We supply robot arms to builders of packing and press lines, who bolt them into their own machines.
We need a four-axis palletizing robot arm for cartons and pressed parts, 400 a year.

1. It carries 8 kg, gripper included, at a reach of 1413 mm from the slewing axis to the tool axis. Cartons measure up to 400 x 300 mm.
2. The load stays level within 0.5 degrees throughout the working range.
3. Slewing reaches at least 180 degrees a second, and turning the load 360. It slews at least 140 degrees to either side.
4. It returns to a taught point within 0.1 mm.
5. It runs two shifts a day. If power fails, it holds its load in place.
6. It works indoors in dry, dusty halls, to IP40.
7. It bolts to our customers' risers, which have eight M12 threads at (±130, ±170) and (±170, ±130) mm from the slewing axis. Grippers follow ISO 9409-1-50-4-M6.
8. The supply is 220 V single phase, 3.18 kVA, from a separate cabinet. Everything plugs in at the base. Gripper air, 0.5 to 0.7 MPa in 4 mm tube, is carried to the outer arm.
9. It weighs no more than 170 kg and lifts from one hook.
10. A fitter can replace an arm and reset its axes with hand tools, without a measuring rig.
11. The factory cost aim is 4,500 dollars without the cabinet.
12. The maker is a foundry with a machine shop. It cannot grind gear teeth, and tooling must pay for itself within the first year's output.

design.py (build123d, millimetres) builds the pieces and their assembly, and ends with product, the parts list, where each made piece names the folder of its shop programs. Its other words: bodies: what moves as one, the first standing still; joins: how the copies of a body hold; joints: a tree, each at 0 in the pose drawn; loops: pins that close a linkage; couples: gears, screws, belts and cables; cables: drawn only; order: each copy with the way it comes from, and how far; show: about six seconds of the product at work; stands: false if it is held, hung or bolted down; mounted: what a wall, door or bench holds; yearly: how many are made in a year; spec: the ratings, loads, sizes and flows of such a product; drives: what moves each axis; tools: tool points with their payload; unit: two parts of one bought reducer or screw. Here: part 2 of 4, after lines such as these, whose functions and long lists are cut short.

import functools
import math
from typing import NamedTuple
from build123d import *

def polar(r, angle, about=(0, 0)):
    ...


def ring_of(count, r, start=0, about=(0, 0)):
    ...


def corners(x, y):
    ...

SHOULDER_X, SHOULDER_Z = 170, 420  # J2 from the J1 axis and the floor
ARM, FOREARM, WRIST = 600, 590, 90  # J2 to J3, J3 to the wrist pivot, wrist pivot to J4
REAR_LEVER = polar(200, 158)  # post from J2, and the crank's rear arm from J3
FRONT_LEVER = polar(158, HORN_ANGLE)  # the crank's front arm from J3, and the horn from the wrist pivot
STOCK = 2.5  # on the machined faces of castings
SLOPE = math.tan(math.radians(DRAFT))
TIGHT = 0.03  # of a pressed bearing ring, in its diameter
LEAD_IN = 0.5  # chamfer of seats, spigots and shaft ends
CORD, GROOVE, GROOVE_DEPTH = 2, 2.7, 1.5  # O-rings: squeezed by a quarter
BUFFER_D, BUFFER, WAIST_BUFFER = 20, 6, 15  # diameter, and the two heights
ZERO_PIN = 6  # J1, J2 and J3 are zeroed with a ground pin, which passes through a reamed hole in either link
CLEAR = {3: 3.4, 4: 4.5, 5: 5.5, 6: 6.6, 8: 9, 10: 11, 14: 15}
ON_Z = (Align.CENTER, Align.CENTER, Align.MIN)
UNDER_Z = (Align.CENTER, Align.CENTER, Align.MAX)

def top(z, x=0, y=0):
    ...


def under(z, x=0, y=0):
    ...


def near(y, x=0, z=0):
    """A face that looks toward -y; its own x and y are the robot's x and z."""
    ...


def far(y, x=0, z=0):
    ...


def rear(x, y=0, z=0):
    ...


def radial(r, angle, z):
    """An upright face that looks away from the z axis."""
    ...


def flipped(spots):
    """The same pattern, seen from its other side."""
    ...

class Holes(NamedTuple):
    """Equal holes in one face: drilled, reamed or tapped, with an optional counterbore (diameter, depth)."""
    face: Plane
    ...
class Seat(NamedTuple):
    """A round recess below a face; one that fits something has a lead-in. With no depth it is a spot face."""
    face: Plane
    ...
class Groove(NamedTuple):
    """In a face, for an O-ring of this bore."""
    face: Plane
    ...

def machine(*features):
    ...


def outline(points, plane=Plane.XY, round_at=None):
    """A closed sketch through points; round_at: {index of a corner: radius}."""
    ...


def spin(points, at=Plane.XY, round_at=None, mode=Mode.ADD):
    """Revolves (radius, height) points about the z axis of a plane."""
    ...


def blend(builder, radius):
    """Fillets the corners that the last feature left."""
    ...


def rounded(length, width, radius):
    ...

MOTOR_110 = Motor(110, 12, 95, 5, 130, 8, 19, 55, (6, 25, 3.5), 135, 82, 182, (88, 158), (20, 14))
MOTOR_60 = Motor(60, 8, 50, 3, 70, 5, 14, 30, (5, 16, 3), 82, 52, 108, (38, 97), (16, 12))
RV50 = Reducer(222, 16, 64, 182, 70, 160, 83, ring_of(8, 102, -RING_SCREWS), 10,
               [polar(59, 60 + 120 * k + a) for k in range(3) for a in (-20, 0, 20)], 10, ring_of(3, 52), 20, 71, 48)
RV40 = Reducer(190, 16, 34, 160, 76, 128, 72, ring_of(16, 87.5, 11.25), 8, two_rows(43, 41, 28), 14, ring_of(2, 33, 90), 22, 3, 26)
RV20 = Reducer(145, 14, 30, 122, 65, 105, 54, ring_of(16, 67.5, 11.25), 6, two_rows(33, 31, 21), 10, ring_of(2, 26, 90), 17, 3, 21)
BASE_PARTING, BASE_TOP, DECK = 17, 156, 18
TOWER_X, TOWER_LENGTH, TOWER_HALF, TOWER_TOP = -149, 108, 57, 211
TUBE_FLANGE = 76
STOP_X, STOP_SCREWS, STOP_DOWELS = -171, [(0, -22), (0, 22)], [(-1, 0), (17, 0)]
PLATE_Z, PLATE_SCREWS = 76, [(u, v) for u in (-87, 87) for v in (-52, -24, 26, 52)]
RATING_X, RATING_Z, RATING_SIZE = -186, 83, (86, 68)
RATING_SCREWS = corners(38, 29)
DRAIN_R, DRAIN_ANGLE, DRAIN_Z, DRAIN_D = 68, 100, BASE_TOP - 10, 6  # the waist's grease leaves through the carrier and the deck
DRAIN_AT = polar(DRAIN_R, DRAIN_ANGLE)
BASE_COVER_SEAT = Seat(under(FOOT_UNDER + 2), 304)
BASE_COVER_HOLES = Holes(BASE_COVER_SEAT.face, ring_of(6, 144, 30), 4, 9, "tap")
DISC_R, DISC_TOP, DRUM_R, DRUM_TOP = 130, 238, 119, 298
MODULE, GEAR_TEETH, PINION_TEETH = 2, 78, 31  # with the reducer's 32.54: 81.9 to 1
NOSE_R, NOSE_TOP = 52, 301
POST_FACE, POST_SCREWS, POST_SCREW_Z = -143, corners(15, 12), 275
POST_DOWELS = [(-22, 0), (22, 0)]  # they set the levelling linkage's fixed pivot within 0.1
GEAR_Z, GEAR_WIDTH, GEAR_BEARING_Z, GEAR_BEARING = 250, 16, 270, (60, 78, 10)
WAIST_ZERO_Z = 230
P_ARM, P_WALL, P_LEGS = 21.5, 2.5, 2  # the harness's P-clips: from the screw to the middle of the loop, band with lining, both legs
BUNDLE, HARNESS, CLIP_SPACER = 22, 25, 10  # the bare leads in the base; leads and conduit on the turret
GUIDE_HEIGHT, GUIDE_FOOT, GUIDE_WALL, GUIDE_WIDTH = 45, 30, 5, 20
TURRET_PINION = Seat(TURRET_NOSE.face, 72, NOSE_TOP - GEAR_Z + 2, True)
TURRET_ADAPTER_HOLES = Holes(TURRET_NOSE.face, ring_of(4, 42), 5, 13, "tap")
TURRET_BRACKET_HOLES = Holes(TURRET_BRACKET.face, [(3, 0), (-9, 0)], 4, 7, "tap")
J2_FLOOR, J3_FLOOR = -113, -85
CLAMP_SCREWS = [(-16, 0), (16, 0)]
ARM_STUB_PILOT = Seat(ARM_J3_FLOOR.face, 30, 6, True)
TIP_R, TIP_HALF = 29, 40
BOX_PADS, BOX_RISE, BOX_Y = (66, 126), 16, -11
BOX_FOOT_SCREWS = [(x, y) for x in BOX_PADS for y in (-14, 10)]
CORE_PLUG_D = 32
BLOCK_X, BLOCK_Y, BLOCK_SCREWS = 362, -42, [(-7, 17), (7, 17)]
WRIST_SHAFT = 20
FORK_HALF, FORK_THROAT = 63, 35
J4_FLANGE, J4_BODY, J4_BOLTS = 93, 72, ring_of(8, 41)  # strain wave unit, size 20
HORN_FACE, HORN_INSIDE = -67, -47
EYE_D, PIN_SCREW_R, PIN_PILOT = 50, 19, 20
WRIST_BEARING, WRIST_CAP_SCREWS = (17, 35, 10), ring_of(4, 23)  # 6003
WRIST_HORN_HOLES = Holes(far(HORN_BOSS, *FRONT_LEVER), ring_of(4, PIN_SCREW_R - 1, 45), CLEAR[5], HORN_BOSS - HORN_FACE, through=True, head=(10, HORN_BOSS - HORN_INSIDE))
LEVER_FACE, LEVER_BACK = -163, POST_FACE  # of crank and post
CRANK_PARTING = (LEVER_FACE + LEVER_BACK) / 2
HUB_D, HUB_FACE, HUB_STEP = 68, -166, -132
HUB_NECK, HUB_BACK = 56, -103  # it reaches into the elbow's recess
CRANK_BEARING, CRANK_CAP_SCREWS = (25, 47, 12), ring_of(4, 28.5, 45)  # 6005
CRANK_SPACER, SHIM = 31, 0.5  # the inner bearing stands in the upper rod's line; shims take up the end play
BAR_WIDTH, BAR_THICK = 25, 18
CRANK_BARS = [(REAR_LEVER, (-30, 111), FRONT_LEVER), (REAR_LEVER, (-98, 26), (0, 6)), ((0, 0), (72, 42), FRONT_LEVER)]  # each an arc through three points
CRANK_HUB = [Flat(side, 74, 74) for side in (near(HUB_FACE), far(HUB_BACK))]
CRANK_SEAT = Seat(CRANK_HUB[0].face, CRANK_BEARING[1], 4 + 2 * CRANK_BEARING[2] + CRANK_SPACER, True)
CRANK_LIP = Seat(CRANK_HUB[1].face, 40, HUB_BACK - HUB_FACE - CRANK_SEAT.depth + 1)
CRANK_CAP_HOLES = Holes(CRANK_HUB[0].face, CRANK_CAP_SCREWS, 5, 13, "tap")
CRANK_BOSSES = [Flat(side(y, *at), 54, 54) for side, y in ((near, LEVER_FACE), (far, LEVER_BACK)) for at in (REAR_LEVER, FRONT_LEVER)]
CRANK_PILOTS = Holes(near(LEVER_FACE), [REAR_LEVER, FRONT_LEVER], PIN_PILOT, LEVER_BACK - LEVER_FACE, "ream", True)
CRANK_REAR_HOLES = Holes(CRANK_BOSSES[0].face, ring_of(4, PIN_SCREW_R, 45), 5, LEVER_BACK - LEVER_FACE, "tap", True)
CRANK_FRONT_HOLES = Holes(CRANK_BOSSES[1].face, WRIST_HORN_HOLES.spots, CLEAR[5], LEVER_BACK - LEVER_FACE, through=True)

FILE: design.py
@functools.cache
def crank_casting():
    w, t = BAR_WIDTH / 2, BAR_THICK / 2
    lean = (t - 4) * SLOPE
    half = [(-w, 0), (lean - w, t - 4), (5 - w, t), (w - 5, t), (w - lean, t - 4)]
    with BuildPart() as crank:
        for bar in CRANK_BARS:
            arc = Edge.make_three_point_arc(*[(x, CRANK_PARTING, z) for x, z in bar])
            across = Plane(arc @ 0, (arc % 0).cross(Vector(0, 1, 0)), arc % 0)
            sweep(outline(half + [(-u, -v) for u, v in half], across), arc)
        for at, r, y0, y1 in (((0, 0), HUB_D / 2, HUB_FACE, HUB_STEP - STOCK), (REAR_LEVER, EYE_D / 2, LEVER_FACE, LEVER_BACK), (FRONT_LEVER, EYE_D / 2, LEVER_FACE, LEVER_BACK)):
            y0, y1 = y0 - STOCK, y1 + STOCK
            spin([(0, y0), (r - (CRANK_PARTING - y0) * SLOPE, y0), (r, CRANK_PARTING), (r - (y1 - CRANK_PARTING) * SLOPE, y1), (0, y1)], far(0, *at))
            if at != REAR_LEVER:  # there the bars run into each other
                blend(crank, 3 if at == FRONT_LEVER else 5)
        root, tip = HUB_STEP - 1, HUB_BACK + STOCK
        spin([(0, root), (HUB_NECK / 2 + (tip - root) * SLOPE, root), (HUB_NECK / 2, tip), (0, tip)], far(0))
        blend(crank, 3)
    return crank.part


def make_crank():
    with BuildPart() as crank:
        add(crank_casting())
        machine(*CRANK_HUB, CRANK_SEAT, CRANK_LIP, CRANK_CAP_HOLES, *CRANK_BOSSES, CRANK_PILOTS, CRANK_REAR_HOLES, CRANK_FRONT_HOLES)
    return crank.part


# ---------------------------------------------------------------- turned and milled pieces
SLIP = 0.03  # off a spigot's diameter


def stepped(steps, bore=0, start=0):
    """The (radius, height) outline of a shaft from (diameter, end) steps, with a lead-in on each outer corner."""
    points, z = [(bore / 2, start)], start
    for k, (d, end) in enumerate(steps):
        r = d / 2
        rises, falls = k == 0 or steps[k - 1][0] < d, k == len(steps) - 1 or steps[k + 1][0] < d
        points += [(r - LEAD_IN, z), (r, z + LEAD_IN)] if rises else [(r, z)]
        points += [(r, end - LEAD_IN), (r - LEAD_IN, end)] if falls else [(r, end)]
        z = end
    return list(dict.fromkeys(points + [(bore / 2, z)]))


class Turned(NamedTuple):
    """A round piece along z: (diameter, end) steps from start, a through bore, then recesses and holes."""
    start: float
    steps: list
    bore: float = 0
    features: tuple = ()

    @property
    def profile(self):
        return stepped(self.steps, self.bore, self.start)

    def build(self):
        spin(self.profile)
        machine(*self.features)


def turned(piece):
    with BuildPart() as part:
        piece.build()
    return part.part


# The cable tube keeps the harness out of the waist's grease; its flange is the reducer's pilot in the base.
TUBE_HOLES = Holes(under(-6), ring_of(4, 32.5, 45), CLEAR[4], 6, through=True)
TUBE_TOP = DRUM_TOP - BASE_TOP + 2
TUBE_BUSH_SEAT = Seat(top(TUBE_TOP), 39, 25, True)
CABLE_TUBE = Turned(-6, [(TUBE_FLANGE - SLIP, 0), (RV50.bore - SLIP, 6), (45, TUBE_TOP)], 38, (TUBE_BUSH_SEAT, TUBE_HOLES))


def make_cable_tube():
    return turned(CABLE_TUBE)


BACKLASH = 0.04  # on each wheel: the teeth are hardened as hobbed, not ground
GEAR_PILOT = Seat(under(0), 62, 4, True)
GEAR_HOLES = Holes(top(GEAR_WIDTH), ring_of(6, 40), CLEAR[5], GEAR_WIDTH, through=True, head=(10, 6))
GEAR_VENTS = Holes(top(GEAR_WIDTH), ring_of(6, 60, 30), 9, GEAR_WIDTH, through=True)  # let the grease pass
GEAR = Turned(0, [(MODULE * (GEAR_TEETH + 2), GEAR_WIDTH), (65, GEAR_BEARING_Z - GEAR_Z), (GEAR_BEARING[0] + TIGHT, GEAR_BEARING_Z - GEAR_Z + GEAR_BEARING[2])], 49, (GEAR_PILOT, GEAR_HOLES, GEAR_VENTS))
# The pinion's bore bottoms on the end of the motor's shaft, and a screw in that end draws it tight.
PINION_WIDTH, PINION_HUB, PINION_LENGTH, PINION_WEB = GEAR_WIDTH + 2, 38, 69, 7
ADAPTER_SIDE, ADAPTER_NECK, ADAPTER_HEIGHT, ADAPTER_SPIGOT = 112, 12, 26, 4
PINION_SEAT = NOSE_TOP + ADAPTER_HEIGHT - MOTOR_110.shaft_length - GEAR_Z
PINION_BORE = Seat(top(PINION_LENGTH), MOTOR_110.shaft + 0.02, PINION_LENGTH - PINION_SEAT, True)
PINION_MOUTH = Seat(under(0), 12, PINION_SEAT - PINION_WEB)
PINION_RUN_OUT = Holes(radial(PINION_HUB / 2, 0, PINION_SEAT + 4), [(0, 0)], 7, 10.5)  # the keyway ends in it
PINION = Turned(0, [(MODULE * (PINION_TEETH + 2), PINION_WIDTH), (PINION_HUB, PINION_LENGTH)], CLEAR[6], (PINION_BORE, PINION_MOUTH, PINION_RUN_OUT))


def tooth_gaps(teeth):
    """The gaps of an involute wheel with a tooth on +x."""
    pitch = MODULE * teeth / 2
    base, root, tip = pitch * math.cos(math.radians(20)), pitch - 1.25 * MODULE, pitch + MODULE + 0.3

    def involute(r):
        angle = math.acos(min(base / r, 1))
        return math.tan(angle) - angle

    def flank(r):
        return polar(r, math.degrees((math.pi * MODULE + 2 * BACKLASH) / (4 * pitch) - involute(pitch) + involute(r)))

    low = max(base, root + 0.35 * MODULE)
    side = [flank(low + (tip - low) * k / 5) for k in range(6)]
    foot = (root, side[0][1] * 0.55)
    with BuildSketch() as gap:
        with BuildLine():
            Spline(*side)
            Spline(*flipped(side))
            Polyline(side[0], foot, *flipped([foot, side[0]]))
            Line(side[-1], *flipped(side[-1:]))
        make_face()
    return [Rot(0, 0, 360 * (k + 0.5) / teeth) * gap.face() for k in range(teeth)]


def keyway(motor):
    """Width and reach from the axis of the keyway in a hub."""
    width, _, depth = motor.key
    return width + 0.02, motor.shaft / 2 - depth + width + 0.3


def cut_keyway(motor, z0, z1):
    width, reach = keyway(motor)
    with Locations((reach / 2, 0, z0)):
        Box(reach, width, z1 - z0, align=ON_Z, mode=Mode.SUBTRACT)


def make_centre_gear():
    with BuildPart() as gear:
        GEAR.build()
        extrude(tooth_gaps(GEAR_TEETH), GEAR_WIDTH, dir=(0, 0, 1), mode=Mode.SUBTRACT)
    return gear.part


def make_pinion():
    with BuildPart() as pinion:
        PINION.build()
        extrude(tooth_gaps(PINION_TEETH), PINION_WIDTH, dir=(0, 0, 1), mode=Mode.SUBTRACT)
        cut_keyway(MOTOR_110, PINION_RUN_OUT.face.origin.Z, PINION_LENGTH)
    return pinion.part


ADAPTER_ROUND = Turned(-ADAPTER_SPIGOT, [(TURRET_PINION.d - SLIP, 0), (2 * NOSE_R, ADAPTER_NECK + 1)])
ADAPTER_PILOT = Seat(top(ADAPTER_HEIGHT), MOTOR_110.pilot, 6, True)
ADAPTER_BORE = Seat(top(ADAPTER_HEIGHT - 6), 67.5, ADAPTER_HEIGHT - 6 + ADAPTER_SPIGOT + 0.5)
ADAPTER_HOLES = Holes(ADAPTER_BORE.face, TURRET_ADAPTER_HOLES.spots, CLEAR[5], ADAPTER_HEIGHT - 6, through=True, head=(9.5, 6))
ADAPTER_MOTOR_HOLES = Holes(ADAPTER_PILOT.face, MOTOR_110.bolts, 8, ADAPTER_HEIGHT - ADAPTER_NECK, "tap", True)
ADAPTER_GROOVES = [Groove(under(0), 92), Groove(ADAPTER_PILOT.face, 100)]  # both lie outside the four M5, and close the waist's gear room


def make_motor_adapter():
    with BuildPart() as adapter:
        ADAPTER_ROUND.build()
        extrude(top(ADAPTER_NECK) * rounded(ADAPTER_SIDE, ADAPTER_SIDE, 6), ADAPTER_HEIGHT - ADAPTER_NECK)
        machine(ADAPTER_PILOT, ADAPTER_BORE, ADAPTER_HOLES, ADAPTER_MOTOR_HOLES, *ADAPTER_GROOVES)
    return adapter.part


STOP_HEIGHT = 25
STOP_SIDE = [(-10, 36), (-2, 36), (36, 8)]  # the turret's lug lies flat on a buffer at 161 deg
STOP_OUTLINE = STOP_SIDE + flipped(STOP_SIDE)[::-1]
STOP_HOLES = Holes(top(STOP_HEIGHT), STOP_SCREWS, CLEAR[8], STOP_HEIGHT, through=True, head=(14, 8))
STOP_DOWEL_HOLES = Holes(under(0), STOP_DOWELS, 10, 10.5, "ream")  # the blow passes between the two dowels
STOP_ZERO_HOLE = Holes(rear(STOP_SIDE[0][0], 0, WAIST_ZERO_Z - TOWER_TOP), [(0, 0)], ZERO_PIN, STOP_SIDE[2][0] - STOP_SIDE[0][0], "ream", True)


def stop_flank(side):
    (x0, y0), (x1, y1) = STOP_SIDE[1:]
    return Plane((0.4 * x0 + 0.6 * x1, side * (0.4 * y0 + 0.6 * y1), STOP_HEIGHT - BUFFER_D / 2), (0, 0, 1), (y0 - y1, side * (x1 - x0), 0))


STOP_PAD_HOLES = [Holes(stop_flank(side), [(0, 0)], 6, 10, "tap") for side in (1, -1)]


def make_waist_stop():
    with BuildPart() as stop:
        extrude(outline(STOP_OUTLINE), STOP_HEIGHT)
        machine(STOP_HOLES, STOP_DOWEL_HOLES, STOP_ZERO_HOLE, *STOP_PAD_HOLES)
    return stop.part


POST_THICK, POST_LENGTH, POST_FOOT, POST_WAIST = LEVER_BACK - LEVER_FACE, 243, 29, 18.5
POST_FOOT_HOLES = Holes(top(POST_THICK, 0, POST_SCREW_Z - SHOULDER_Z - REAR_LEVER[1]), POST_SCREWS, CLEAR[8], POST_THICK, through=True, head=(14, 8))
POST_DOWEL_HOLES = Holes(POST_FOOT_HOLES.from_behind().face, POST_DOWELS, 6, 8.5, "ream")
POST_PILOT = Holes(top(POST_THICK), [(0, 0)], PIN_PILOT, POST_THICK, "ream", True)
POST_PIN_HOLES = Holes(top(POST_THICK), ring_of(4, PIN_SCREW_R), 5, POST_THICK, "tap", True)


def post_outline():
    neck = -math.sqrt((EYE_D / 2) ** 2 - POST_WAIST ** 2)
    with BuildSketch() as post:
        with BuildLine():
            for s in (1, -1):
                Line((s * POST_WAIST, neck), (s * POST_WAIST, -85))
                TangentArc((s * POST_WAIST, -85), (s * POST_FOOT, -192), tangent=(0, -1))
                Line((s * POST_FOOT, -192), (s * POST_FOOT, -POST_LENGTH))
            Line((POST_FOOT, -POST_LENGTH), (-POST_FOOT, -POST_LENGTH))
            ThreePointArc((POST_WAIST, neck), (0, EYE_D / 2), (-POST_WAIST, neck))
        make_face()
        fillet(post.vertices().group_by(Axis.Y)[0], 3)
        fillet(post.vertices().filter_by_position(Axis.Y, neck - 0.1, neck + 0.1), 10)
    return post.face()


def make_post():
    with BuildPart() as post:
        extrude(post_outline(), POST_THICK, dir=(0, 0, 1))
        machine(POST_FOOT_HOLES, POST_DOWEL_HOLES, POST_PILOT, POST_PIN_HOLES)
    return post.part


# Each rod is an extrusion with a milled eye in either end; an eye holds two 6002 between its lip and its cap.
ROD_SIDE, ROD_CHAMFER, ROD_CHANNEL, ROD_BORE = 30, 5, (13, 1.2), 20.3
ROD_BEARING = (15, 32, 9)
EYE_WIDTH, EYE_LIP, EYE_NECK, EYE_TENON, TENON_D = 36, 9, 33, 32, 20
TENON_PINS = [(EYE_NECK + 9, 0), (EYE_NECK + 23, 0)]  # two dowels through both walls hold an eye, and keep its bore in line with the other
EYE_SEAT = Seat(top(EYE_WIDTH / 2), ROD_BEARING[1], EYE_WIDTH - EYE_LIP, True)
EYE_MOUTH = Seat(top(EYE_LIP - EYE_WIDTH / 2), 27, EYE_LIP + 0.5)
EYE_CAP_HOLES = Holes(EYE_SEAT.face, ring_of(4, 20.3), 4, 10, "tap")
EYE_TENON_HOLES = Holes(top(TENON_D / 2), TENON_PINS, 6, TENON_D, "ream", True)


def eye_outline(length):
    with BuildSketch() as eye:
        Circle(EYE_D / 2)
        Rectangle(length, ROD_SIDE, align=(Align.MIN, Align.CENTER))
        fillet([v for v in eye.vertices() if 0 < v.X < EYE_D / 2 - 1], 6.5)
    return eye.face()


def make_rod_eye():
    with BuildPart() as eye:
        extrude(eye_outline(EYE_NECK), ROD_SIDE / 2, both=True)
        Cylinder(EYE_D / 2, EYE_WIDTH)
        end = EYE_NECK + EYE_TENON
        spin([(0, EYE_NECK), (TENON_D / 2, EYE_NECK), (TENON_D / 2, end - LEAD_IN), (TENON_D / 2 - LEAD_IN, end), (0, end)], Plane.YZ)
        machine(EYE_SEAT, EYE_MOUTH, EYE_CAP_HOLES, EYE_TENON_HOLES)
    return eye.part


def rod_section():
    """Across the rod: chamfered corners, and a shallow channel in both faces that look along the pins."""
    h, c, (w, deep) = ROD_SIDE / 2, ROD_CHAMFER, ROD_CHANNEL
    half = [(h, h - c), (h - c, h), (w / 2 + deep, h), (w / 2, h - deep), (-w / 2, h - deep), (-w / 2 - deep, h), (c - h, h), (-h, h - c)]
    return half + [(-u, -v) for u, v in half]


def rod_holes(centres):
    spots = TENON_PINS + [(centres - x, 0) for x, _ in TENON_PINS]
    floor = ROD_SIDE / 2 - ROD_CHANNEL[1]
    return Holes(top(floor), spots, EYE_TENON_HOLES.d, 2 * floor, "ream", True)


def rod(centres):
    with BuildPart() as bar:
        extrude(outline(rod_section(), Plane.YZ.offset(EYE_NECK)), centres - 2 * EYE_NECK)
        with Locations(Plane.YZ):
            Cylinder(ROD_BORE / 2, centres, align=ON_Z, mode=Mode.SUBTRACT)
        machine(rod_holes(centres))
    return bar.part


def make_rear_rod():
    return rod(ARM)


def make_upper_rod():
    return rod(FOREARM)


NIP = 0.3  # a journal is this much shorter than its bearings, so that the end washer clamps them
REAR_EYE_Y, FRONT_EYE_Y = LEVER_BACK + 1 + EYE_WIDTH / 2, (LEVER_BACK + HORN_FACE) / 2


def pin_steps(shoulder):
    return [(PIN_PILOT - SLIP, shoulder), (ROD_BEARING[0], shoulder + 2 * ROD_BEARING[2] - NIP)]


def end_thread(steps, m, depth):
    return Holes(top(steps[-1][1]), [(0, 0)], m, depth, "tap")


REAR_PIN_STEPS = [(EYE_D, 0), *pin_steps(POST_THICK + 1 + EYE_LIP)]
REAR_PIN_HOLES = Holes(under(-8), POST_PIN_HOLES.spots, CLEAR[5], 8, through=True, head=(14, 3))
REAR_PIN = Turned(-8, REAR_PIN_STEPS, 0, (end_thread(REAR_PIN_STEPS, 6, 13), REAR_PIN_HOLES))
FRONT_PIN_FLANGE = FRONT_EYE_Y - EYE_WIDTH / 2 - 1 - LEVER_BACK
FRONT_PIN_STEPS = [(PIN_PILOT - SLIP, 0), (EYE_D - 2, FRONT_PIN_FLANGE), *pin_steps(FRONT_PIN_FLANGE + 1 + EYE_LIP)]
FRONT_PIN_HOLES = Holes(under(0), WRIST_HORN_HOLES.spots, 5, 12, "tap")
FRONT_PIN = Turned(LEVER_FACE - LEVER_BACK, FRONT_PIN_STEPS, 0, (end_thread(FRONT_PIN_STEPS, 6, 13), FRONT_PIN_HOLES))
STUB_FLANGE, STUB_FLATS = 5, 60
STUB_SHOULDER = J3_FLOOR - HUB_FACE - CRANK_SEAT.depth
STUB_STEPS = [(ARM_STUB_PILOT.d - SLIP, 0), (94, STUB_FLANGE), (31, STUB_SHOULDER), (CRANK_BEARING[0], STUB_SHOULDER + 2 * CRANK_BEARING[2] + CRANK_SPACER - NIP)]
STUB_HOLES = Holes(top(STUB_FLANGE), RV20.bolts, CLEAR[10], STUB_FLANGE, through=True)
STUB_AXLE = Turned(-5, STUB_STEPS, 0, (end_thread(STUB_STEPS, 10, 20), STUB_HOLES))
CRANK_SLEEVE = Turned(0, [(31, CRANK_SPACER)], CRANK_BEARING[0] + 0.2)
# A screw in each end of the wrist's shaft clamps an inner ring and a spacer against the forearm's tip.
WRIST_SHOULDER = FORK_HALF - 4 - WRIST_BEARING[2]
WRIST_END, WRIST_BODY = FORK_HALF - 4 - NIP, TIP_HALF - 1
WRIST_AXLE = Turned(-WRIST_END, [(WRIST_BEARING[0], -WRIST_BODY), (WRIST_SHAFT - 0.01, WRIST_BODY), (WRIST_BEARING[0], WRIST_END)], 0,
                    [Holes(end, [(0, 0)], 6, 16, "tap") for end in (top(WRIST_END), under(-WRIST_END))])
WRIST_SLEEVE = Turned(0, [(30, 4), (22.5, WRIST_SHOULDER - TIP_HALF)], WRIST_BEARING[0] + 0.2)


def make_rear_pin():
    return turned(REAR_PIN)


def make_front_pin():
    return turned(FRONT_PIN)


def make_stub_axle():
    with BuildPart() as stub:
        STUB_AXLE.build()
        Box(100, STUB_FLATS, 200, mode=Mode.INTERSECT)
    return stub.part


def make_wrist_shaft():
    return turned(WRIST_AXLE)


def make_crank_spacer():
    return turned(CRANK_SLEEVE)


def make_wrist_spacer():
    return turned(WRIST_SLEEVE)


def cap(d, thick, bore, spigot, hollow, deep, spots, m, head=(), through=0):
    """A bearing cap: its spigot, below z = 0, bears on the outer ring. Counterbores break out of its rim."""
    return Turned(-spigot, [(bore - 2 * SLIP, 0), (d, thick)], through, (Seat(under(-spigot), hollow, deep), Holes(top(thick), spots, CLEAR[m], thick, through=True, head=head)))


EYE_CAP = cap(EYE_D, 6.5, ROD_BEARING[1], EYE_WIDTH - EYE_LIP - 2 * ROD_BEARING[2], 27, 8, EYE_CAP_HOLES.spots, 4, (11, 2.5))
CRANK_CAP = cap(HUB_D, 8, CRANK_BEARING[1], 4 - SHIM, 41, 8.5, CRANK_CAP_SCREWS, 5, (12, 3))
WRIST_CAP = cap(2 * TIP_R, 6, WRIST_BEARING[1], 4 - SHIM, 30, 2.5, WRIST_CAP_SCREWS, 4, through=11.5)


def make_eye_cap():
    return turned(EYE_CAP)


def make_crank_cap():
    return turned(CRANK_CAP)


def make_wrist_cap():
    return turned(WRIST_CAP)


# The tool face is ISO 9409-1-50-4-M6: a 63 h8 rim, a 31.5 H7 recess, four M6 and a 6 H7 dowel hole on a 50 circle
J4_OUTPUT, J4_OUTPUT_D, J4_OUTPUT_BOLTS = 38, 54, ring_of(8, 21, 22.5)
TOOL_D, TOOL_THICK = 63, 16
TOOL_HOLES = Holes(top(TOOL_THICK), J4_OUTPUT_BOLTS, CLEAR[4], TOOL_THICK, through=True, head=(7.5, 8))
TOOL_THREADS = Holes(top(TOOL_THICK), ring_of(4, 25, 45), 6, 9, "tap")
TOOL_DOWEL = Holes(top(TOOL_THICK), [(-25, 0)], 6, 8, "ream")
ZERO_RING_D, ZERO_RING_HEIGHT, ZERO_LUG, ZERO_WIDTH = 71, 9, 47, 14  # the rest of the rim is free for grippers that centre on it
TOOL_RING_HOLE = Holes(radial(TOOL_D / 2, 0, ZERO_RING_HEIGHT / 2), [(0, 0)], 5, 10, "tap")  # clocks the zero ring opposite the dowel hole
TOOL_FLANGE = Turned(-2, [(TOOL_D - SLIP, TOOL_THICK)], 0, (Seat(under(-2), J4_OUTPUT_D, 2, True), Seat(top(TOOL_THICK), 31.5, 6, True), TOOL_HOLES, TOOL_THREADS, TOOL_DOWEL, TOOL_RING_HOLE))
ZERO_RING_BORE = Seat(top(ZERO_RING_HEIGHT), TOOL_D, ZERO_RING_HEIGHT + 0.5, True)
ZERO_RING_SCREW = Holes(radial(ZERO_LUG, 0, ZERO_RING_HEIGHT / 2), [(0, 0)], 5.1, ZERO_LUG - TOOL_D / 2 + 0.5, through=True)
ZERO_BLOCK_HEIGHT = 22
ZERO_BLOCK_HOLE = Holes(top(ZERO_BLOCK_HEIGHT), J4_BOLTS[:1], CLEAR[5], ZERO_BLOCK_HEIGHT, through=True)


def make_tool_flange():
    return turned(TOOL_FLANGE)


def zero_ring_outline():
    with BuildSketch() as ring:
        Circle(ZERO_RING_D / 2)
        Rectangle(ZERO_LUG, ZERO_WIDTH, align=(Align.MIN, Align.CENTER))
        fillet([v for v in ring.vertices() if 0 < v.X < ZERO_LUG - 1 and abs(v.Y) > 1], 4.5)
    return ring.face()


def make_zero_ring():
    with BuildPart() as ring:
        extrude(zero_ring_outline(), ZERO_RING_HEIGHT, dir=(0, 0, 1))
        machine(ZERO_RING_BORE, ZERO_RING_SCREW)
    return ring.part


def zero_block_outline():
    """Its hollow back lies against the reducer, and keeps it from turning."""
    with BuildSketch() as block:
        Rectangle(ZERO_LUG + 2, ZERO_WIDTH, align=(Align.MIN, Align.CENTER))
        Circle(J4_BODY / 2 + 0.15, mode=Mode.SUBTRACT)
    return block.face()

def make_zero_block():
    with BuildPart() as block:
        extrude(zero_block_outline(), ZERO_BLOCK_HEIGHT, dir=(0, 0, 1))
        machine(ZERO_BLOCK_HOLE)
    return block.part


# The upper rod comes down on this bracket's buffer when the forearm is 32 deg above the level.
BLOCK_WIDTH, BLOCK_FOOT, BLOCK_REACH, BLOCK_SHELF = 28, 10, 74, 8
BLOCK_OUTLINE = [(0, 23), (0, -15), (BLOCK_FOOT, -15), (BLOCK_REACH, -8), (BLOCK_REACH, BLOCK_SHELF), (BLOCK_FOOT, BLOCK_SHELF), (BLOCK_FOOT, 23)]  # out from the forearm, up
BLOCK_HOLES = Holes(Plane((BLOCK_FOOT, 0, BLOCK_WIDTH / 2), (0, 0, -1), (1, 0, 0)), BLOCK_SCREWS, CLEAR[5], BLOCK_FOOT, through=True)
BLOCK_PAD_HOLE = Holes(far(BLOCK_SHELF, BLOCK_Y - FRONT_EYE_Y, BLOCK_WIDTH / 2), [(0, 0)], 6, 10, "tap")


def block_outline():
    return outline(BLOCK_OUTLINE, round_at={5: 4.5})


def make_rod_stop():
    with BuildPart() as block:
        extrude(block_outline(), BLOCK_WIDTH)
        machine(BLOCK_HOLES, BLOCK_PAD_HOLE)
    return block.part


# The lead guide is a slice of 45 x 30 x 5 angle; its P-clip turns the harness with the turret, so that no twist reaches a plug.
GUIDE_FOOT_HOLES = Holes(top(GUIDE_WALL), [(GUIDE_FOOT / 2 - x, y) for x, y in TURRET_BRACKET_HOLES.spots], CLEAR[4], GUIDE_WALL, through=True)
GUIDE_CLIP_HOLE = Holes(rear(0, 0, 29), [(0, 0)], 5, GUIDE_WALL, "tap", True)


def angle_slice(height, foot, wall, width, *holes):
    with BuildPart() as bracket:
        extrude(outline([(0, 0), (foot, 0), (foot, wall), (wall, wall), (wall, height), (0, height)], near(0)), width / 2, both=True)
        machine(*holes)
    return bracket.part


def make_lead_guide():
    return angle_slice(GUIDE_HEIGHT, GUIDE_FOOT, GUIDE_WALL, GUIDE_WIDTH, GUIDE_FOOT_HOLES, GUIDE_CLIP_HOLE)


# The harness bracket, a slice of 100 x 50 x 6 angle, carries the fixed clip on the connector plate: the harness comes out at the rear with the plate
STAY_LENGTH, STAY_FOOT, STAY_WALL, STAY_WIDTH = 100, 50, 6, 13
STAY_FOOT_HOLES = Holes(top(STAY_WALL), [(18, 0), (42, 0)], CLEAR[4], STAY_WALL, through=True)
STAY_CLIP_HOLE = Holes(radial(STAY_WALL, 0, STAY_LENGTH - 8), [(0, 0)], 5, STAY_WALL, "tap", True)


def make_harness_bracket():
    return angle_slice(STAY_LENGTH, STAY_FOOT, STAY_WALL, STAY_WIDTH, STAY_FOOT_HOLES, STAY_CLIP_HOLE)


# ---------------------------------------------------------------- sheet pieces
SHEET, BEND_R, CLINCH_HOLE, UNION_HOLE = 2, 2, 5.4, 12.3
SOCKETS, SOCKET_CUT, SOCKET_SCREWS = [(-4, 0), (-54, 0)], (36, 66), corners(16, 41.5)  # heavy-duty sockets, size 10B
BOARD_AT, BOARD_SIZE, BOARD_SCREWS = (50, 11), (50, 70), corners(20.5, 30.5)
PLATE_SIZE, PLATE_THICK, WASHER_THICK = (186, 116), 4, 3
EARTH_AT, AIR_IN, STAY_AT = (68, -38), (31, -36), ((SOCKETS[0][0] + SOCKETS[1][0]) / 2, -30)
PLATE_SOCKET_HOLES = Holes(top(PLATE_THICK), [(x + u, y + v) for x, y in SOCKETS for u, v in SOCKET_SCREWS], 4, PLATE_THICK, "tap", True)
PLATE_STANDOFF_HOLES = Holes(top(PLATE_THICK), [(BOARD_AT[0] + u, BOARD_AT[1] + v) for u, v in BOARD_SCREWS], 4.2, PLATE_THICK, through=True)
PLATE_EARTH_HOLE = Holes(under(0), flipped([EARTH_AT]), 4, PLATE_THICK, "tap", True)
PLATE_STAY_HOLES = Holes(top(PLATE_THICK), [(STAY_AT[0], STAY_AT[1] + v) for v, _ in STAY_FOOT_HOLES.spots], 4, PLATE_THICK, "tap", True)


def blank(length, width, radius, *holes):
    """A flat with round corners and (diameter, spots) holes."""
    with BuildSketch() as flat:
        RectangleRounded(length, width, radius)
        for d, spots in holes:
            with Locations(*spots):
                Circle(d / 2, mode=Mode.SUBTRACT)
    return flat.face()


def plate_outline():
    with BuildSketch() as plate:
        add(blank(*PLATE_SIZE, 4, (CLEAR[4], PLATE_SCREWS), (UNION_HOLE, [AIR_IN])))
        with Locations(*SOCKETS):
            RectangleRounded(*SOCKET_CUT, 2, mode=Mode.SUBTRACT)
    return plate.face()


def make_connector_plate():
    with BuildPart() as plate:
        extrude(plate_outline(), PLATE_THICK)
        machine(PLATE_SOCKET_HOLES, PLATE_STANDOFF_HOLES, PLATE_EARTH_HOLE, PLATE_STAY_HOLES)
    return plate.part


def cover_outline():
    with BuildSketch() as cover:
        Circle(BASE_COVER_SEAT.d / 2 - 1)
        with Locations(*BASE_COVER_HOLES.spots):
            Circle(CLEAR[4] / 2, mode=Mode.SUBTRACT)
    return cover.face()


def flat_piece(face, thickness):
    with BuildPart() as piece:
        extrude(face, thickness, dir=(0, 0, 1))
    return piece.part


def make_bottom_cover():
    return flat_piece(cover_outline(), SHEET)


def rating_outline():
    return blank(*RATING_SIZE, 2, (CLEAR[3], RATING_SCREWS))


def make_rating_plate():
    return flat_piece(rating_outline(), 1)


def washer_plate_outline():
    """Under three of the shoulder's screws."""
    with BuildSketch() as plate:
        SlotArc(Edge.make_three_point_arc(*RV40.bolts[:3]), 25)
        with Locations(*RV40.bolts[:3]):
            Circle(CLEAR[14] / 2, mode=Mode.SUBTRACT)
    return plate.face()


def make_washer_plate():
    return flat_piece(washer_plate_outline(), WASHER_THICK)


def angle(leg, other, plane):
    """The section of one square bend: its outer corner on the plane's origin, its legs along x and y."""
    return outline([(0, 0), (leg, 0), (leg, SHEET), (SHEET, SHEET), (SHEET, other), (0, other)], plane, {0: BEND_R + SHEET, 3: BEND_R})


def punch(face, spots, d):
    with Locations(*[face.location * Pos(*spot) for spot in spots]):
        Cylinder(d / 2, SHEET, align=UNDER_Z, mode=Mode.SUBTRACT)


# The elbow box: a channel screwed to the forearm, a hood over it, and a lid on the far side. The channel's tall side turns the terminals toward the lid.
# For IP40 its seams are 0.3 wide; the bend reliefs at its corners are filled with seam sealer, which is not drawn
BOX_X, BOX_L, BOX_D, BOX_H = 61, 162, 90, 171
BEND, PAST_BEND, GAP, LIP = BEND_R + SHEET, 1.5, 0.3, 24
FOOT_LENGTH = LID_LENGTH = BOX_L - 2 * (SHEET + GAP)
TALL_LIP, TALL_LENGTH = 92, BOX_L - 2 * BEND  # it ends at the hood's bends
LIP_SCREWS = [(-27, 14), (-5, 14), (45, 14)]
LID_SCREWS, LID_LIP = [(-50, BOX_D / 2 - 14), (50, BOX_D / 2 - 14)], 22
MAIN_GLAND, EARTH_BAR_SCREWS = (-18, 130), [(-29, 102), (-7, 102)]
J4_GLANDS, J3_GLANDS = [(-22, 26), (13, 26)], [(-28, 42), (-1, 42)]  # the rear pair
AIR_OUT = (-7, 17)
TERMINALS, TERMINAL_SCREWS = [(0, 72), (0, 42)], [(-42, 0), (42, 0)]
TERMINAL_POSTS = [(x + u, z + v) for x, z in TERMINALS for u, v in TERMINAL_SCREWS]
FOOT_STUD, LID_STUD, STUD = (64, 58), (45, 100), 4  # for the earth leads; their heads lie flush
FOOT_HOLES = [(x - BOX_X, y - BOX_Y) for x, y in BOX_FOOT_SCREWS]
HOOD_NEAR, HOOD_TOP, HOOD_REAR = near(-BOX_D / 2), top(BOX_H), rear(-BOX_L / 2)
HOOD_FRONT = Plane((BOX_L / 2, 0, 0), (0, 1, 0), (1, 0, 0))
HOOD_HOLES = [(HOOD_NEAR, LIP_SCREWS + EARTH_BAR_SCREWS, CLEAR[4]), (HOOD_NEAR, [MAIN_GLAND], 25.3), (HOOD_TOP, LID_SCREWS, CLEAR[4]), (HOOD_FRONT, J4_GLANDS, 16.3),
              (HOOD_REAR, J3_GLANDS, 16.3), (HOOD_REAR, [AIR_OUT], UNION_HOLE)]
TALL_HOLES = [(CLINCH_HOLE, LIP_SCREWS), (PLATE_STANDOFF_HOLES.d, TERMINAL_POSTS), (STUD, [FOOT_STUD])]


def make_box_foot():
    half = BOX_D / 2 - SHEET
    with BuildPart() as foot:
        extrude(angle(half, TALL_LIP, Plane((0, -half, 0), (0, 1, 0), (1, 0, 0))), TALL_LENGTH / 2, both=True)
        extrude(angle(2 * half - BEND - PAST_BEND, LIP, Plane((0, half, 0), (0, -1, 0), (-1, 0, 0))), FOOT_LENGTH / 2, both=True)
        punch(top(SHEET), FOOT_HOLES, CLEAR[5])
        for d, spots in TALL_HOLES:
            punch(near(-half), spots, d)
        punch(far(half), flipped(LIP_SCREWS), CLINCH_HOLE)
    return foot.part


def make_box_hood():
    x, y, past = BOX_L / 2, BOX_D / 2, BEND + PAST_BEND
    with BuildPart() as hood:
        extrude(angle(x, BOX_D, top(0, -x, -y)), BOX_H - BEND)
        extrude(angle(BOX_D, x, Plane((x, -y, 0), (0, 1, 0), (0, 0, 1))), BOX_H - BEND)
        extrude(angle(BEND + 1, BOX_D, Plane((0, -y, BOX_H), (0, 0, -1), (1, 0, 0))), x - BEND, both=True)
        with Locations((0, past / 2, BOX_H)):  # beyond the bends the top covers the sides, and they rise to meet it
            Box(BOX_L, BOX_D - past, SHEET, align=UNDER_Z)
        with Locations(*[(s * (x - SHEET / 2), past / 2, BOX_H - SHEET - GAP) for s in (1, -1)]):
            Box(SHEET, BOX_D - past, BEND, align=UNDER_Z)
        for holes in HOOD_HOLES:
            punch(*holes)
    return hood.part


def make_box_lid():
    with BuildPart() as lid:
        extrude(angle(LID_LIP, BOX_H - SHEET, Plane((0, BOX_D / 2, BOX_H - SHEET), (0, -1, 0), (1, 0, 0))), LID_LENGTH / 2, both=True)
        punch(far(BOX_D / 2), flipped(LIP_SCREWS), CLEAR[4])
        punch(far(BOX_D / 2), flipped([LID_STUD]), STUD)
        punch(top(BOX_H - SHEET), LID_SCREWS, CLINCH_HOLE)
    return lid.part


BOARD_THICK, CELL_AT, HEADER_AT, HEADER_PITCH = 1.6, (-7, 28), (11.5, -20), 2.5
HOLDER_PEGS = [(CELL_AT[0] + u, CELL_AT[1] - v) for u, v in ((6, 2.75), (-6, 49.23))]  # from the cell holder's plus pin


def make_battery_board():
    """Carries the cell that keeps the encoders' turn counts"""
    return flat_piece(blank(*BOARD_SIZE, 2, (3.2, BOARD_SCREWS), (2.64, HOLDER_PEGS)), BOARD_THICK)


# ---------------------------------------------------------------- bought: servo motors (flange on z = 0, shaft toward -z, sockets toward -x)
RUN = 0.1  # between the rings of a unit that turn in each other


def band(r0, r1, z0, z1, mode=Mode.ADD):
    spin([(r0, z0), (r1, z0), (r1, z1), (r0, z1)], mode=mode)


def ring(r0, r1, z0, z1):
    with BuildPart() as part:
        band(r0, r1, z0, z1)
    return part.part


def threads(male, d, pitch, places, length):
    return [{"male": male, "d": d, "pitch": pitch, "from": list(p.position), "to": list((p * Pos(0, 0, -length)).position)} for p in places]


def threads_of(*tapped):
    return [t for h in tapped for t in threads(False, h.d, h.pitch, h.places(), h.depth)]


def motor_rooms(m):
    """Radius of the stator, the journals and their bearings, and the heights of stack, brake and rear bearing."""
    return 0.39 * m.frame, m.shaft / 2 + 0.5, m.shaft / 2 + 0.11 * m.frame, (m.flange + 6, 0.66 * m.body), (0.7 * m.body, m.body - 12), m.body - 10


def sockets(m):
    """Where the plugs seat."""
    return [rear(-r - 3, 0, z) for r, z in zip((m.frame / 2, m.cap / 2), m.sockets)]


def motor_housing(m):
    stator, journal, seat, _, _, back = motor_rooms(m)
    with BuildPart() as housing:
        extrude(rounded(m.frame, m.frame, m.frame / 16), m.flange)
        with BuildSketch(top(m.flange)):
            Rectangle(m.frame, m.frame)
            with Locations(*corners(m.frame / 2, m.frame / 2)):  # room for the screws
                RectangleRounded(0.4 * m.frame, 0.4 * m.frame, m.frame / 14, mode=Mode.SUBTRACT)
            with PolarLocations(m.frame / 2, 4):  # cooling ribs
                with GridLocations(1, m.frame / 10, 1, 5):
                    Rectangle(m.frame / 22, m.frame / 30, mode=Mode.SUBTRACT)
        extrude(amount=m.body - m.flange)
        spin([(0, m.body), (m.cap / 2, m.body), (m.cap / 2, m.length), (0, m.length)], round_at={2: 3})
        spin(stepped([(m.pilot - SLIP, 0.6)], start=-m.pilot_length))
        for face, d in zip(sockets(m), m.plugs):
            with Locations(face):
                Box(d + 8, d + 8, 7, align=UNDER_Z)
                Cylinder(d / 2, 8, align=ON_Z)
        spin([(0, -m.pilot_length), (journal + 0.5, -m.pilot_length), (journal + 0.5, 0), (seat, 0), (seat, m.flange), (stator, m.flange), (stator, back - 2), (seat, back - 2), (seat, m.body - 2),
              (journal + 0.5, m.body - 2), (journal + 0.5, m.body + 2), (m.cap / 2 - 5, m.body + 2), (m.cap / 2 - 5, m.length - 3), (0, m.length - 3)], mode=Mode.SUBTRACT)
        machine(Holes(top(m.flange), m.bolts, CLEAR[m.screw], m.flange, through=True))
    return housing.part


def shaft_thread(m):
    return Holes(under(-m.shaft_length), [(0, 0)], 6 if m.shaft > 16 else 5, 19 if m.shaft > 16 else 14, "tap")


def key_place(m):
    _, length, depth = m.key
    return Plane((m.shaft / 2 - depth, 0, 3 + length / 2 - m.shaft_length), (0, 0, 1), (1, 0, 0))


def motor_rotor(m):
    """Shaft, magnets, the brake's hub and the encoder's disc"""
    stator, journal, _, (z0, z1), (b0, b1), _ = motor_rooms(m)
    with BuildPart() as rotor:
        spin(stepped([(m.shaft, -m.pilot_length), (2 * journal, z0 + 4), (1.1 * stator, z1 - 4), (2 * journal, b0), (1.5 * stator, b0 + 3), (2 * journal, m.body - 2),
                      (8, m.body + 6), (0.5 * m.cap, m.body + 8)], start=-m.shaft_length))
        extrude(key_place(m) * rounded(m.key[1], m.key[0], m.key[0] / 2 - 0.01), m.key[0], mode=Mode.SUBTRACT)
        machine(shaft_thread(m))
    return rotor.part


def motor_stator(m):
    stator, _, _, (z0, z1), _, _ = motor_rooms(m)
    with BuildPart() as stack:  # laminations and end windings
        gap = 0.55 * stator + 0.5
        spin([(gap + 2, z0 - 4), (stator - 3, z0 - 4), (stator - 3, z0 + 4), (stator, z0 + 4), (stator, z1 - 4), (stator - 3, z1 - 4), (stator - 3, z1 + 1), (gap + 2, z1 + 1),
              (gap + 2, z1 - 4), (gap, z1 - 4), (gap, z0 + 4), (gap + 2, z0 + 4)])
    return stack.part


def motor_brake(m):
    stator, journal, _, _, (b0, b1), _ = motor_rooms(m)
    with BuildPart() as brake:  # magnet body and armature round the disc
        spin([(0.75 * stator + 1, b0), (stator, b0), (stator, b1), (journal + 2, b1), (journal + 2, b0 + 3.2), (0.75 * stator + 1, b0 + 3.2)])
    return brake.part


def motor_bearing(m):
    _, journal, seat, *_ = motor_rooms(m)
    return ring(journal + SLIP, seat, 0, 8)


def motor_encoder(m):
    with BuildPart() as encoder:  # its board, on a collar round the disc
        r = m.cap / 2 - 6
        spin([(r - 3, m.body + 2), (r, m.body + 2), (r, m.body + 11), (6, m.body + 11), (6, m.body + 13), (0, m.body + 13), (0, m.body + 9), (r - 3, m.body + 9)])
    return encoder.part


def make_key(m):
    return flat_piece(rounded(m.key[1], m.key[0], m.key[0] / 2 - 0.01), m.key[0])


PLUG_LENGTH = {20: 40, 16: 24, 14: 24, 12: 16}


def make_plug(d):
    """A keyed screw-on motor plug."""
    length = PLUG_LENGTH[d]
    with BuildPart() as plug:
        spin([(d / 2, 0), (d / 2 + 3.5, 0), (d / 2 + 3.5, 0.55 * length), (d / 2 + 1.5, 0.6 * length), (d / 2 + 1.5, 0.9 * length), (d / 2 - 1, length), (0, length), (0, 8), (d / 2, 8)])
    return plug.part


# ---------------------------------------------------------------- bought: cycloidal reducers (output face on z = 0, body below); their teeth and pins are not drawn
MAIN_BEARING, CRANK_D = 9, 14
OUTPUT_RING = {RV50.body: 51, RV40.body: 118, RV20.body: 94}


def disc_room(r):
    """Between the carrier's two flanges."""
    return -r.length + 2 + MAIN_BEARING + 1, -r.flange_from - MAIN_BEARING - 1


def body_ring(r):
    return -r.flange_to - 3


def reducer_holes(r):
    tapped = [Holes(top(0), r.bolts, r.screw, 1.7 * r.screw + 4, "tap")]
    return tapped + [Holes(top(0), flipped(TUBE_HOLES.spots), 4, 9, "tap")] * (r is RV50)


def posts(r, grow=0):
    with BuildSketch() as sketch:
        for k in range(0, len(r.bolts), 3):
            SlotArc(Edge.make_three_point_arc(*r.bolts[k:k + 3]), r.screw + 4 + 2 * grow)
    return sketch.faces()


def reducer_case(r):
    with BuildPart() as case:
        spin(stepped([(r.body - SLIP, -r.flange_to), (r.flange, -r.flange_from)], 2 * r.race, -r.length))
        band(r.body / 2 - GROOVE_DEPTH, r.body / 2, body_ring(r) - GROOVE / 2, body_ring(r) + GROOVE / 2, Mode.SUBTRACT)
        machine(Holes(top(-r.flange_from), r.case_bolts, CLEAR[r.case_screw], r.flange_to - r.flange_from, through=True))
    return case.part


def reducer_carrier(r):
    low, high = disc_room(r)
    hub = r.race - MAIN_BEARING
    with BuildPart() as carrier:
        spin(stepped([(2 * hub, -r.flange_from + 2), (r.output - SLIP, 0)], r.bore, high))
        band(r.bore / 2, hub, 2 - r.length, low)
        extrude([top(low) * post for post in posts(r)], high - low, dir=(0, 0, 1))
        mid = OUTPUT_RING[r.body] / 2 + CORD / 2
        band(mid - GROOVE / 2, mid + GROOVE / 2, -GROOVE_DEPTH, 0, Mode.SUBTRACT)
        with Locations(*[(x, y, -3) for x, y in r.cranks]):
            Cylinder(CRANK_D / 2, r.length, align=UNDER_Z, mode=Mode.SUBTRACT)
        if r is RV50:
            band(0, 35, -r.length, 10 - r.length, Mode.SUBTRACT)  # seat of the sun's bearing
            machine(Holes(top(0), flipped([DRAIN_AT]), DRAIN_D, -high, through=True))
        else:
            extrude(rounded(2 * r.planet + 2, 2 * (r.cranks[0][1] + r.planet + 1), r.planet + 0.9), -r.planet_at - 10, mode=Mode.SUBTRACT)  # room for the planets
        machine(*reducer_holes(r))
    return carrier.part


def reducer_disc(r):
    low, high = disc_room(r)
    with BuildPart() as disc:
        band(r.bore / 2 + 2, r.race - 1, 0, (high - low) / 2 - 1)
        extrude(posts(r, 1.5), high - low, dir=(0, 0, 1), mode=Mode.SUBTRACT)
        with Locations(*r.cranks):
            Cylinder(CRANK_D / 2, high - low, align=ON_Z, mode=Mode.SUBTRACT)
    return disc.part


def reducer_crank(r):
    """A crankshaft with its planet gear."""
    ends = (-r.planet_at - 9, -3) if r is RV50 else (2 - r.length, -r.planet_at)
    with BuildPart() as crank:
        band(0, CRANK_D / 2, *ends)
        band(0, r.planet, -r.planet_at - 9, -r.planet_at)
    return crank.part


def reducer_bearing(r):
    return ring(r.race - MAIN_BEARING + SLIP, r.race, 0, MAIN_BEARING)


def reducer_seal(r):
    with BuildPart() as seal:
        inner, outer = r.output / 2 - 0.3, r.body / 2 - 0.5  # the lip presses on the carrier
        spin([(inner, -3), (inner, -6), (inner + 3, -6), (inner + 3, -r.flange_from), (outer, -r.flange_from), (outer, -3)] if r is RV50 else
             [(inner, -7), (inner, -9), (inner + 3, -9), (inner + 3, -r.flange_from), (outer, -r.flange_from), (outer, -7)])
    return seal.part


SUN_HOLES = Holes(top(0), GEAR_HOLES.spots, 5, 12, "tap", True)


def make_sun_gear():
    """The waist reducer's hollow input; z = 0 is the face that takes the centre gear."""
    foot = BASE_TOP + RV50.length - 10 - GEAR_Z
    with BuildPart() as sun:
        spin(stepped([(56, foot + 8), (60, foot + 11), (63, -14), (60, -12), (92, 0), (GEAR_PILOT.d - SLIP, 3.5)], 49, foot))
        machine(SUN_HOLES)
    return sun.part


def input_gear(m, hub, stem, length, top_at):
    """The input gear of a shoulder or elbow reducer, as it sits on its motor."""
    seat = -m.shaft_length - 8
    with BuildPart() as gear:
        spin(stepped([(stem, seat + 1), (hub, top_at)], CLEAR[6], -length))
        band(0, m.shaft / 2 + 0.01, -m.shaft_length, 0, Mode.SUBTRACT)
        band(0, 5.5, -length, seat, Mode.SUBTRACT)
        cut_keyway(m, -m.shaft_length, 0)
    return gear.part


# ---------------------------------------------------------------- bought: strain wave unit (its seat on z = 0, output toward +z)
J4_OUTPUT_HOLES = Holes(top(J4_OUTPUT), J4_OUTPUT_BOLTS, 4, 10, "tap")
J4_BODY_END, J4_BEARING = 32.5, (23, 31)
J4_RING = -5  # an O-ring in the spigot keeps the grease in the wrist


def make_circular_spline():
    with BuildPart() as case:
        spin(stepped([(J4_BODY - SLIP, 0), (J4_FLANGE, 8), (J4_BODY, J4_BODY_END)], 52, -10))
        band(0, 28, 2, J4_OUTPUT, Mode.SUBTRACT)
        band(0, 32, *J4_BEARING, Mode.SUBTRACT)
        band(J4_BODY / 2 - GROOVE_DEPTH, J4_BODY / 2, J4_RING - GROOVE / 2, J4_RING + GROOVE / 2, Mode.SUBTRACT)
        with Locations(*[(x, y, J4_BODY_END) for x, y in ring_of(12, 32.25, 15)]):  # the heads of the bearing's screws
            Cylinder(2.75, 3, align=ON_Z)
        machine(Holes(top(8), J4_BOLTS, CLEAR[5], 8, through=True))
    return case.part


def make_flexspline():
    """The cup and the output flange that it is bolted to."""
    with BuildPart() as cup:
        spin([(24.8, -9), (25.8, -9), (25.8, 1), (25.4, 2), (25.4, 21), (12, 21), (12, 23), (J4_OUTPUT_D / 2 - SLIP, 23), (J4_OUTPUT_D / 2 - SLIP, J4_OUTPUT), (0, J4_OUTPUT), (0, 20), (24.8, 20)])
        machine(J4_OUTPUT_HOLES)
    return cup.part


def make_crossed_rollers():
    return ring(J4_OUTPUT_D / 2, 32, *J4_BEARING)


def make_wave_generator():
    """As it sits on its motor."""
    end = -MOTOR_60.shaft_length
    with BuildPart() as cam:
        spin(stepped([(20, end - 1), (49, end + 8), (24, -9)], CLEAR[5], end - 4))
        band(0, MOTOR_60.shaft / 2 + 0.01, end, 0, Mode.SUBTRACT)
        cut_keyway(MOTOR_60, end, 0)
    return cam.part


# ---------------------------------------------------------------- bought: standard parts
CAP_HEAD = {3: (5.5, 2.5), 4: (7, 3), 5: (8.5, 4), 6: (10, 5), 8: (13, 6), 10: (16, 8), 14: (21, 12)}  # head, hexagon
BUTTON_HEAD = {3: (5.7, 1.65, 2), 4: (7.6, 2.2, 2.5), 5: (9.5, 2.75, 3), 6: (10.5, 3.3, 4), 10: (17.5, 5.5, 6)}  # head, height, hexagon


def hexagon(z, across, height, mode=Mode.ADD):
    extrude(outline(ring_of(6, across / math.sqrt(3)), top(z)), height, mode=mode)


@functools.cache
def make_screw(standard, m, length):
    r = m / 2
    shank = [(r, 0), (r, 0.5 - length), (r - 0.5, -length), (0, -length)]
    with BuildPart() as screw:
        if standard == "ISO4762":
            (d, across), high = CAP_HEAD[m], m
            spin(shank + [(0, high), (d / 2 - m / 10, high), (d / 2, 0.9 * high), (d / 2, 0)])
        elif standard == "ISO7380":
            d, high, across = BUTTON_HEAD[m]
            spin(shank + [(0, high), (0.3 * d, high), (d / 2, 0.35 * high), (d / 2, 0)], round_at={6: 0.4 * high})
        else:
            high, across = 0, m / 2
            spin(shank + [(0, 0)])
        hexagon(high, across, -0.55 * (high or m), Mode.SUBTRACT)
    return screw.part


def bearing_ring(size, outer):  # balls, cage and seals are drawn as part of the rings
    bore, d, width = size
    split = bore / 2 + 0.16 * (d - bore)
    return ring(split + RUN, d / 2, 0, width) if outer else ring(bore / 2, split, 0, width)


def gear_bearing(outer):
    """Its outer ring is a slip fit, and hangs on the row of balls, which is drawn as a torus on the inner ring."""
    bore, d, width = GEAR_BEARING
    with BuildPart() as race:
        add(bearing_ring(GEAR_BEARING, outer))
        with Locations((0, 0, width / 2)):
            Torus((bore + d) / 4, 2.4 + RUN * outer, mode=Mode.SUBTRACT if outer else Mode.ADD)
    return race.part


def make_shaft_seal(d, outer, width):
    r, h = d / 2, (outer - d) / 2
    with BuildPart() as seal:
        spin([(r + h, 0), (r + h, width), (r + 0.75 * h, width), (r + 0.72 * h, 0.28 * width), (r + 0.3 * width, 0.28 * width), (r + 0.33 * width, 0.95 * width),
              (r + 0.23 * width, 0.95 * width), (r, 0.72 * width), (r + 0.2 * width, 0)])
    return seal.part


def make_o_ring(bore, cord=CORD):
    with BuildPart() as o_ring:
        Torus((bore + cord) / 2, cord / 2)
    return o_ring.part


def make_buffer(height):
    with BuildPart() as buffer:
        spin([(0, -8), (3, -8), (3, 0), (BUFFER_D / 2, 0), (BUFFER_D / 2, height), (0, height)], round_at={4: 2})
    return buffer.part


def make_dowel(d, length):
    with BuildPart() as dowel:
        spin(stepped([(d + 0.01, length)]))  # m6
    return dowel.part


def make_screw_plug():
    with BuildPart() as plug:
        spin(stepped([(10, 0), (14, 3)], start=-8))
        hexagon(3, 5, -5, Mode.SUBTRACT)
    return plug.part


def make_grease_nipple():
    with BuildPart() as nipple:
        spin([(0, -5.5), (3, -5.5), (3, 0), (2, 3), (2, 6), (3.25, 8), (2, 10.5), (0, 10.5)])
        hexagon(0, 7, 3)
    return nipple.part


GLANDS = {25: (29, 27, 8, 16.4, 30, 3.5), 16: (18, 21, 6, 7, 19, 2.8)}  # spanner, height, thread length, bore, the nut's spanner and height


def make_gland(d):
    across, high, length, bore, *_ = GLANDS[d]
    with BuildPart() as gland:
        spin([(0, -length), (d / 2, -length), (d / 2, 0), (0.48 * across, 0), (0.48 * across, high), (0, high)], round_at={4: across / 5})
        hexagon(0, across, 0.24 * high)
        hexagon(0.38 * high, across, 0.36 * high)
        band(0, bore / 2, -length, high, Mode.SUBTRACT)
    return gland.part


def make_gland_nut(d):
    with BuildPart() as nut:
        hexagon(0, *GLANDS[d][4:])
        band(0, d / 2, 0, 5, Mode.SUBTRACT)
    return nut.part


CONDUIT, POWER, SIGNAL, AIR, EARTH = 16, 8, 6, 4, 3
ARM_POWER, ARM_SIGNAL = 6, 5  # in the conduit
SADDLE = 1.5


def make_saddle():
    """A two-hole saddle for the conduit, which runs along y."""
    r = CONDUIT / 2 + 0.2
    with BuildPart() as saddle:
        with BuildSketch(Plane.XZ):
            with Locations((0, r)):
                Circle(r + SADDLE)
            Rectangle(2 * (r + SADDLE), r, align=(Align.CENTER, Align.MIN))
            Rectangle(46, SADDLE, align=(Align.CENTER, Align.MIN))
            with Locations((0, r)):
                Circle(r, mode=Mode.SUBTRACT)
                Rectangle(2 * r, 2 * r, align=(Align.CENTER, Align.MAX), mode=Mode.SUBTRACT)
        extrude(amount=7, both=True)
        machine(Holes(top(SADDLE), CLAMP_SCREWS, CLEAR[5], SADDLE, through=True))
    return saddle.part


CLIP_LEADS, CLIP_HEIGHT = (-9, 9), 9


def make_twin_clip():
    """Holds two leads, which run along x, by one screw between them."""
    with BuildPart() as clip:
        extrude(outline([(-15, 0), (15, 0), (15, CLIP_HEIGHT), (-15, CLIP_HEIGHT)], Plane.YZ, {2: 5, 3: 5}), 6, both=True)
        for y in CLIP_LEADS:
            extrude(Plane.YZ * Pos(y, 0) * rounded(SIGNAL + 0.4, 2 * SIGNAL + 0.8, SIGNAL / 2), 6, both=True, mode=Mode.SUBTRACT)
        machine(Holes(top(CLIP_HEIGHT), [(0, 0)], CLEAR[4], CLIP_HEIGHT, through=True, head=(8, 4)))
    return clip.part


def p_loop(d):
    """The middle of a P-clip's loop, from its screw's axis and its seat."""
    return P_ARM - (HARNESS - d) / 2, d / 2 + P_WALL


def make_p_clip(d):
    """Band and rubber lining, drawn closed; its screw stands on the z axis and the harness runs along y."""
    with BuildPart() as clip:
        with BuildSketch(Plane.XZ):
            with Locations((-6, 0)):
                Rectangle(p_loop(d)[0] + 6, P_LEGS, align=(Align.MIN, Align.MIN))
            with Locations(p_loop(d)):
                Circle(d / 2 + P_WALL)
                Circle(d / 2, mode=Mode.SUBTRACT)
        extrude(amount=6, both=True)
        machine(Holes(top(P_LEGS), [(0, 0)], 5.3, P_LEGS, through=True))
    return clip.part


def make_tube_bush():
    with BuildPart() as bush:
        r = TUBE_BUSH_SEAT.d / 2 + 0.04
        spin([(17.5, -24), (r - 0.7, -24), (r, -22.8), (r, 0), (23.5, 0), (23.5, 2), (17.5, 2)], round_at={6: 1})
    return bush.part


def make_dust_sleeve():
    """A split ring of soft bristles: it keeps dust from the base, and lets the leads turn."""
    return ring(BUNDLE / 2, CABLE_TUBE.bore / 2 + 0.04, 0, 12)  # drawn solid


UNION_THREAD, UNION_HEAD = 16, 9


def make_air_union():
    with BuildPart() as union:
        spin(stepped([(12, 0), (10.5, UNION_HEAD)], start=-UNION_THREAD))
        hexagon(0, 14, 5)
        band(0, AIR / 2, -UNION_THREAD, UNION_HEAD, Mode.SUBTRACT)
    return union.part


def make_union_nut():
    with BuildPart() as nut:
        hexagon(0, 14, 4)
        band(0, 6, 0, 4, Mode.SUBTRACT)
    return nut.part


def make_core_plug():
    with BuildPart() as cup:
        r = CORE_PLUG_D / 2 + 0.045  # sold 0.25 over its seat, drawn as driven in
        spin([(0, -5.5), (r, -5.5), (r, -0.6), (r - 1, -0.6), (r - 1, -4.5), (0, -4.5)], round_at={1: 1.5})
    return cup.part


def make_socket():
    """A heavy-duty bulkhead housing, size 10B, with its insert and locking levers."""  # both sockets are drawn with the 18 pins of the one for power
    with BuildPart() as socket:
        extrude(blank(43, 93, 4, (CLEAR[4], SOCKET_SCREWS)), 4)
        extrude(top(4) * rounded(43, 73, 4), 23)
        extrude(rounded(SOCKET_CUT[0] - 2, SOCKET_CUT[1] - 9, 2), -14)
        extrude(top(27) * rounded(35, 65, 2), -8, mode=Mode.SUBTRACT)
        with Locations(top(19)):
            with GridLocations(9, 9, 3, 6):
                Cylinder(1.25, 7, align=ON_Z)
        with Locations(top(18, 0, -38), top(18, 0, 38)):
            Box(20, 4, 9, align=ON_Z)
    return socket.part


TERMINAL_HOLES = Holes(top(10), TERMINAL_SCREWS, CLEAR[3], 10, through=True)
EARTH_BAR_HOLES = Holes(under(0), [(-11, 0), (11, 0)], 4, 8, "tap", True)


def make_terminal_block():
    with BuildPart() as block:
        Box(94, 22, 10, align=ON_Z)
        Box(76, 22, 20, align=ON_Z)
        with Locations(top(20)):
            with GridLocations(6, 11, 12, 2):
                Box(4, 6, 5, align=UNDER_Z, mode=Mode.SUBTRACT)
        machine(TERMINAL_HOLES)
    return block.part


def make_earth_bar():
    with BuildPart() as bar:
        Box(36, 8, 8, align=ON_Z)
        machine(EARTH_BAR_HOLES)
    return bar.part


SERRATED, TAG = 1.2, 0.8  # thickness of a serrated washer, which bites into a bare, masked pad, and of a tag


def make_ring_terminal():
    with BuildPart() as tag:
        band(2.15, 4, 0, TAG)
        with Locations((6, 0, 0)):
            Box(6, 4, TAG, align=ON_Z)
        with Locations((14, 0, 0)):
            Box(11, 4.5, 4.5, align=ON_Z)
    return tag.part
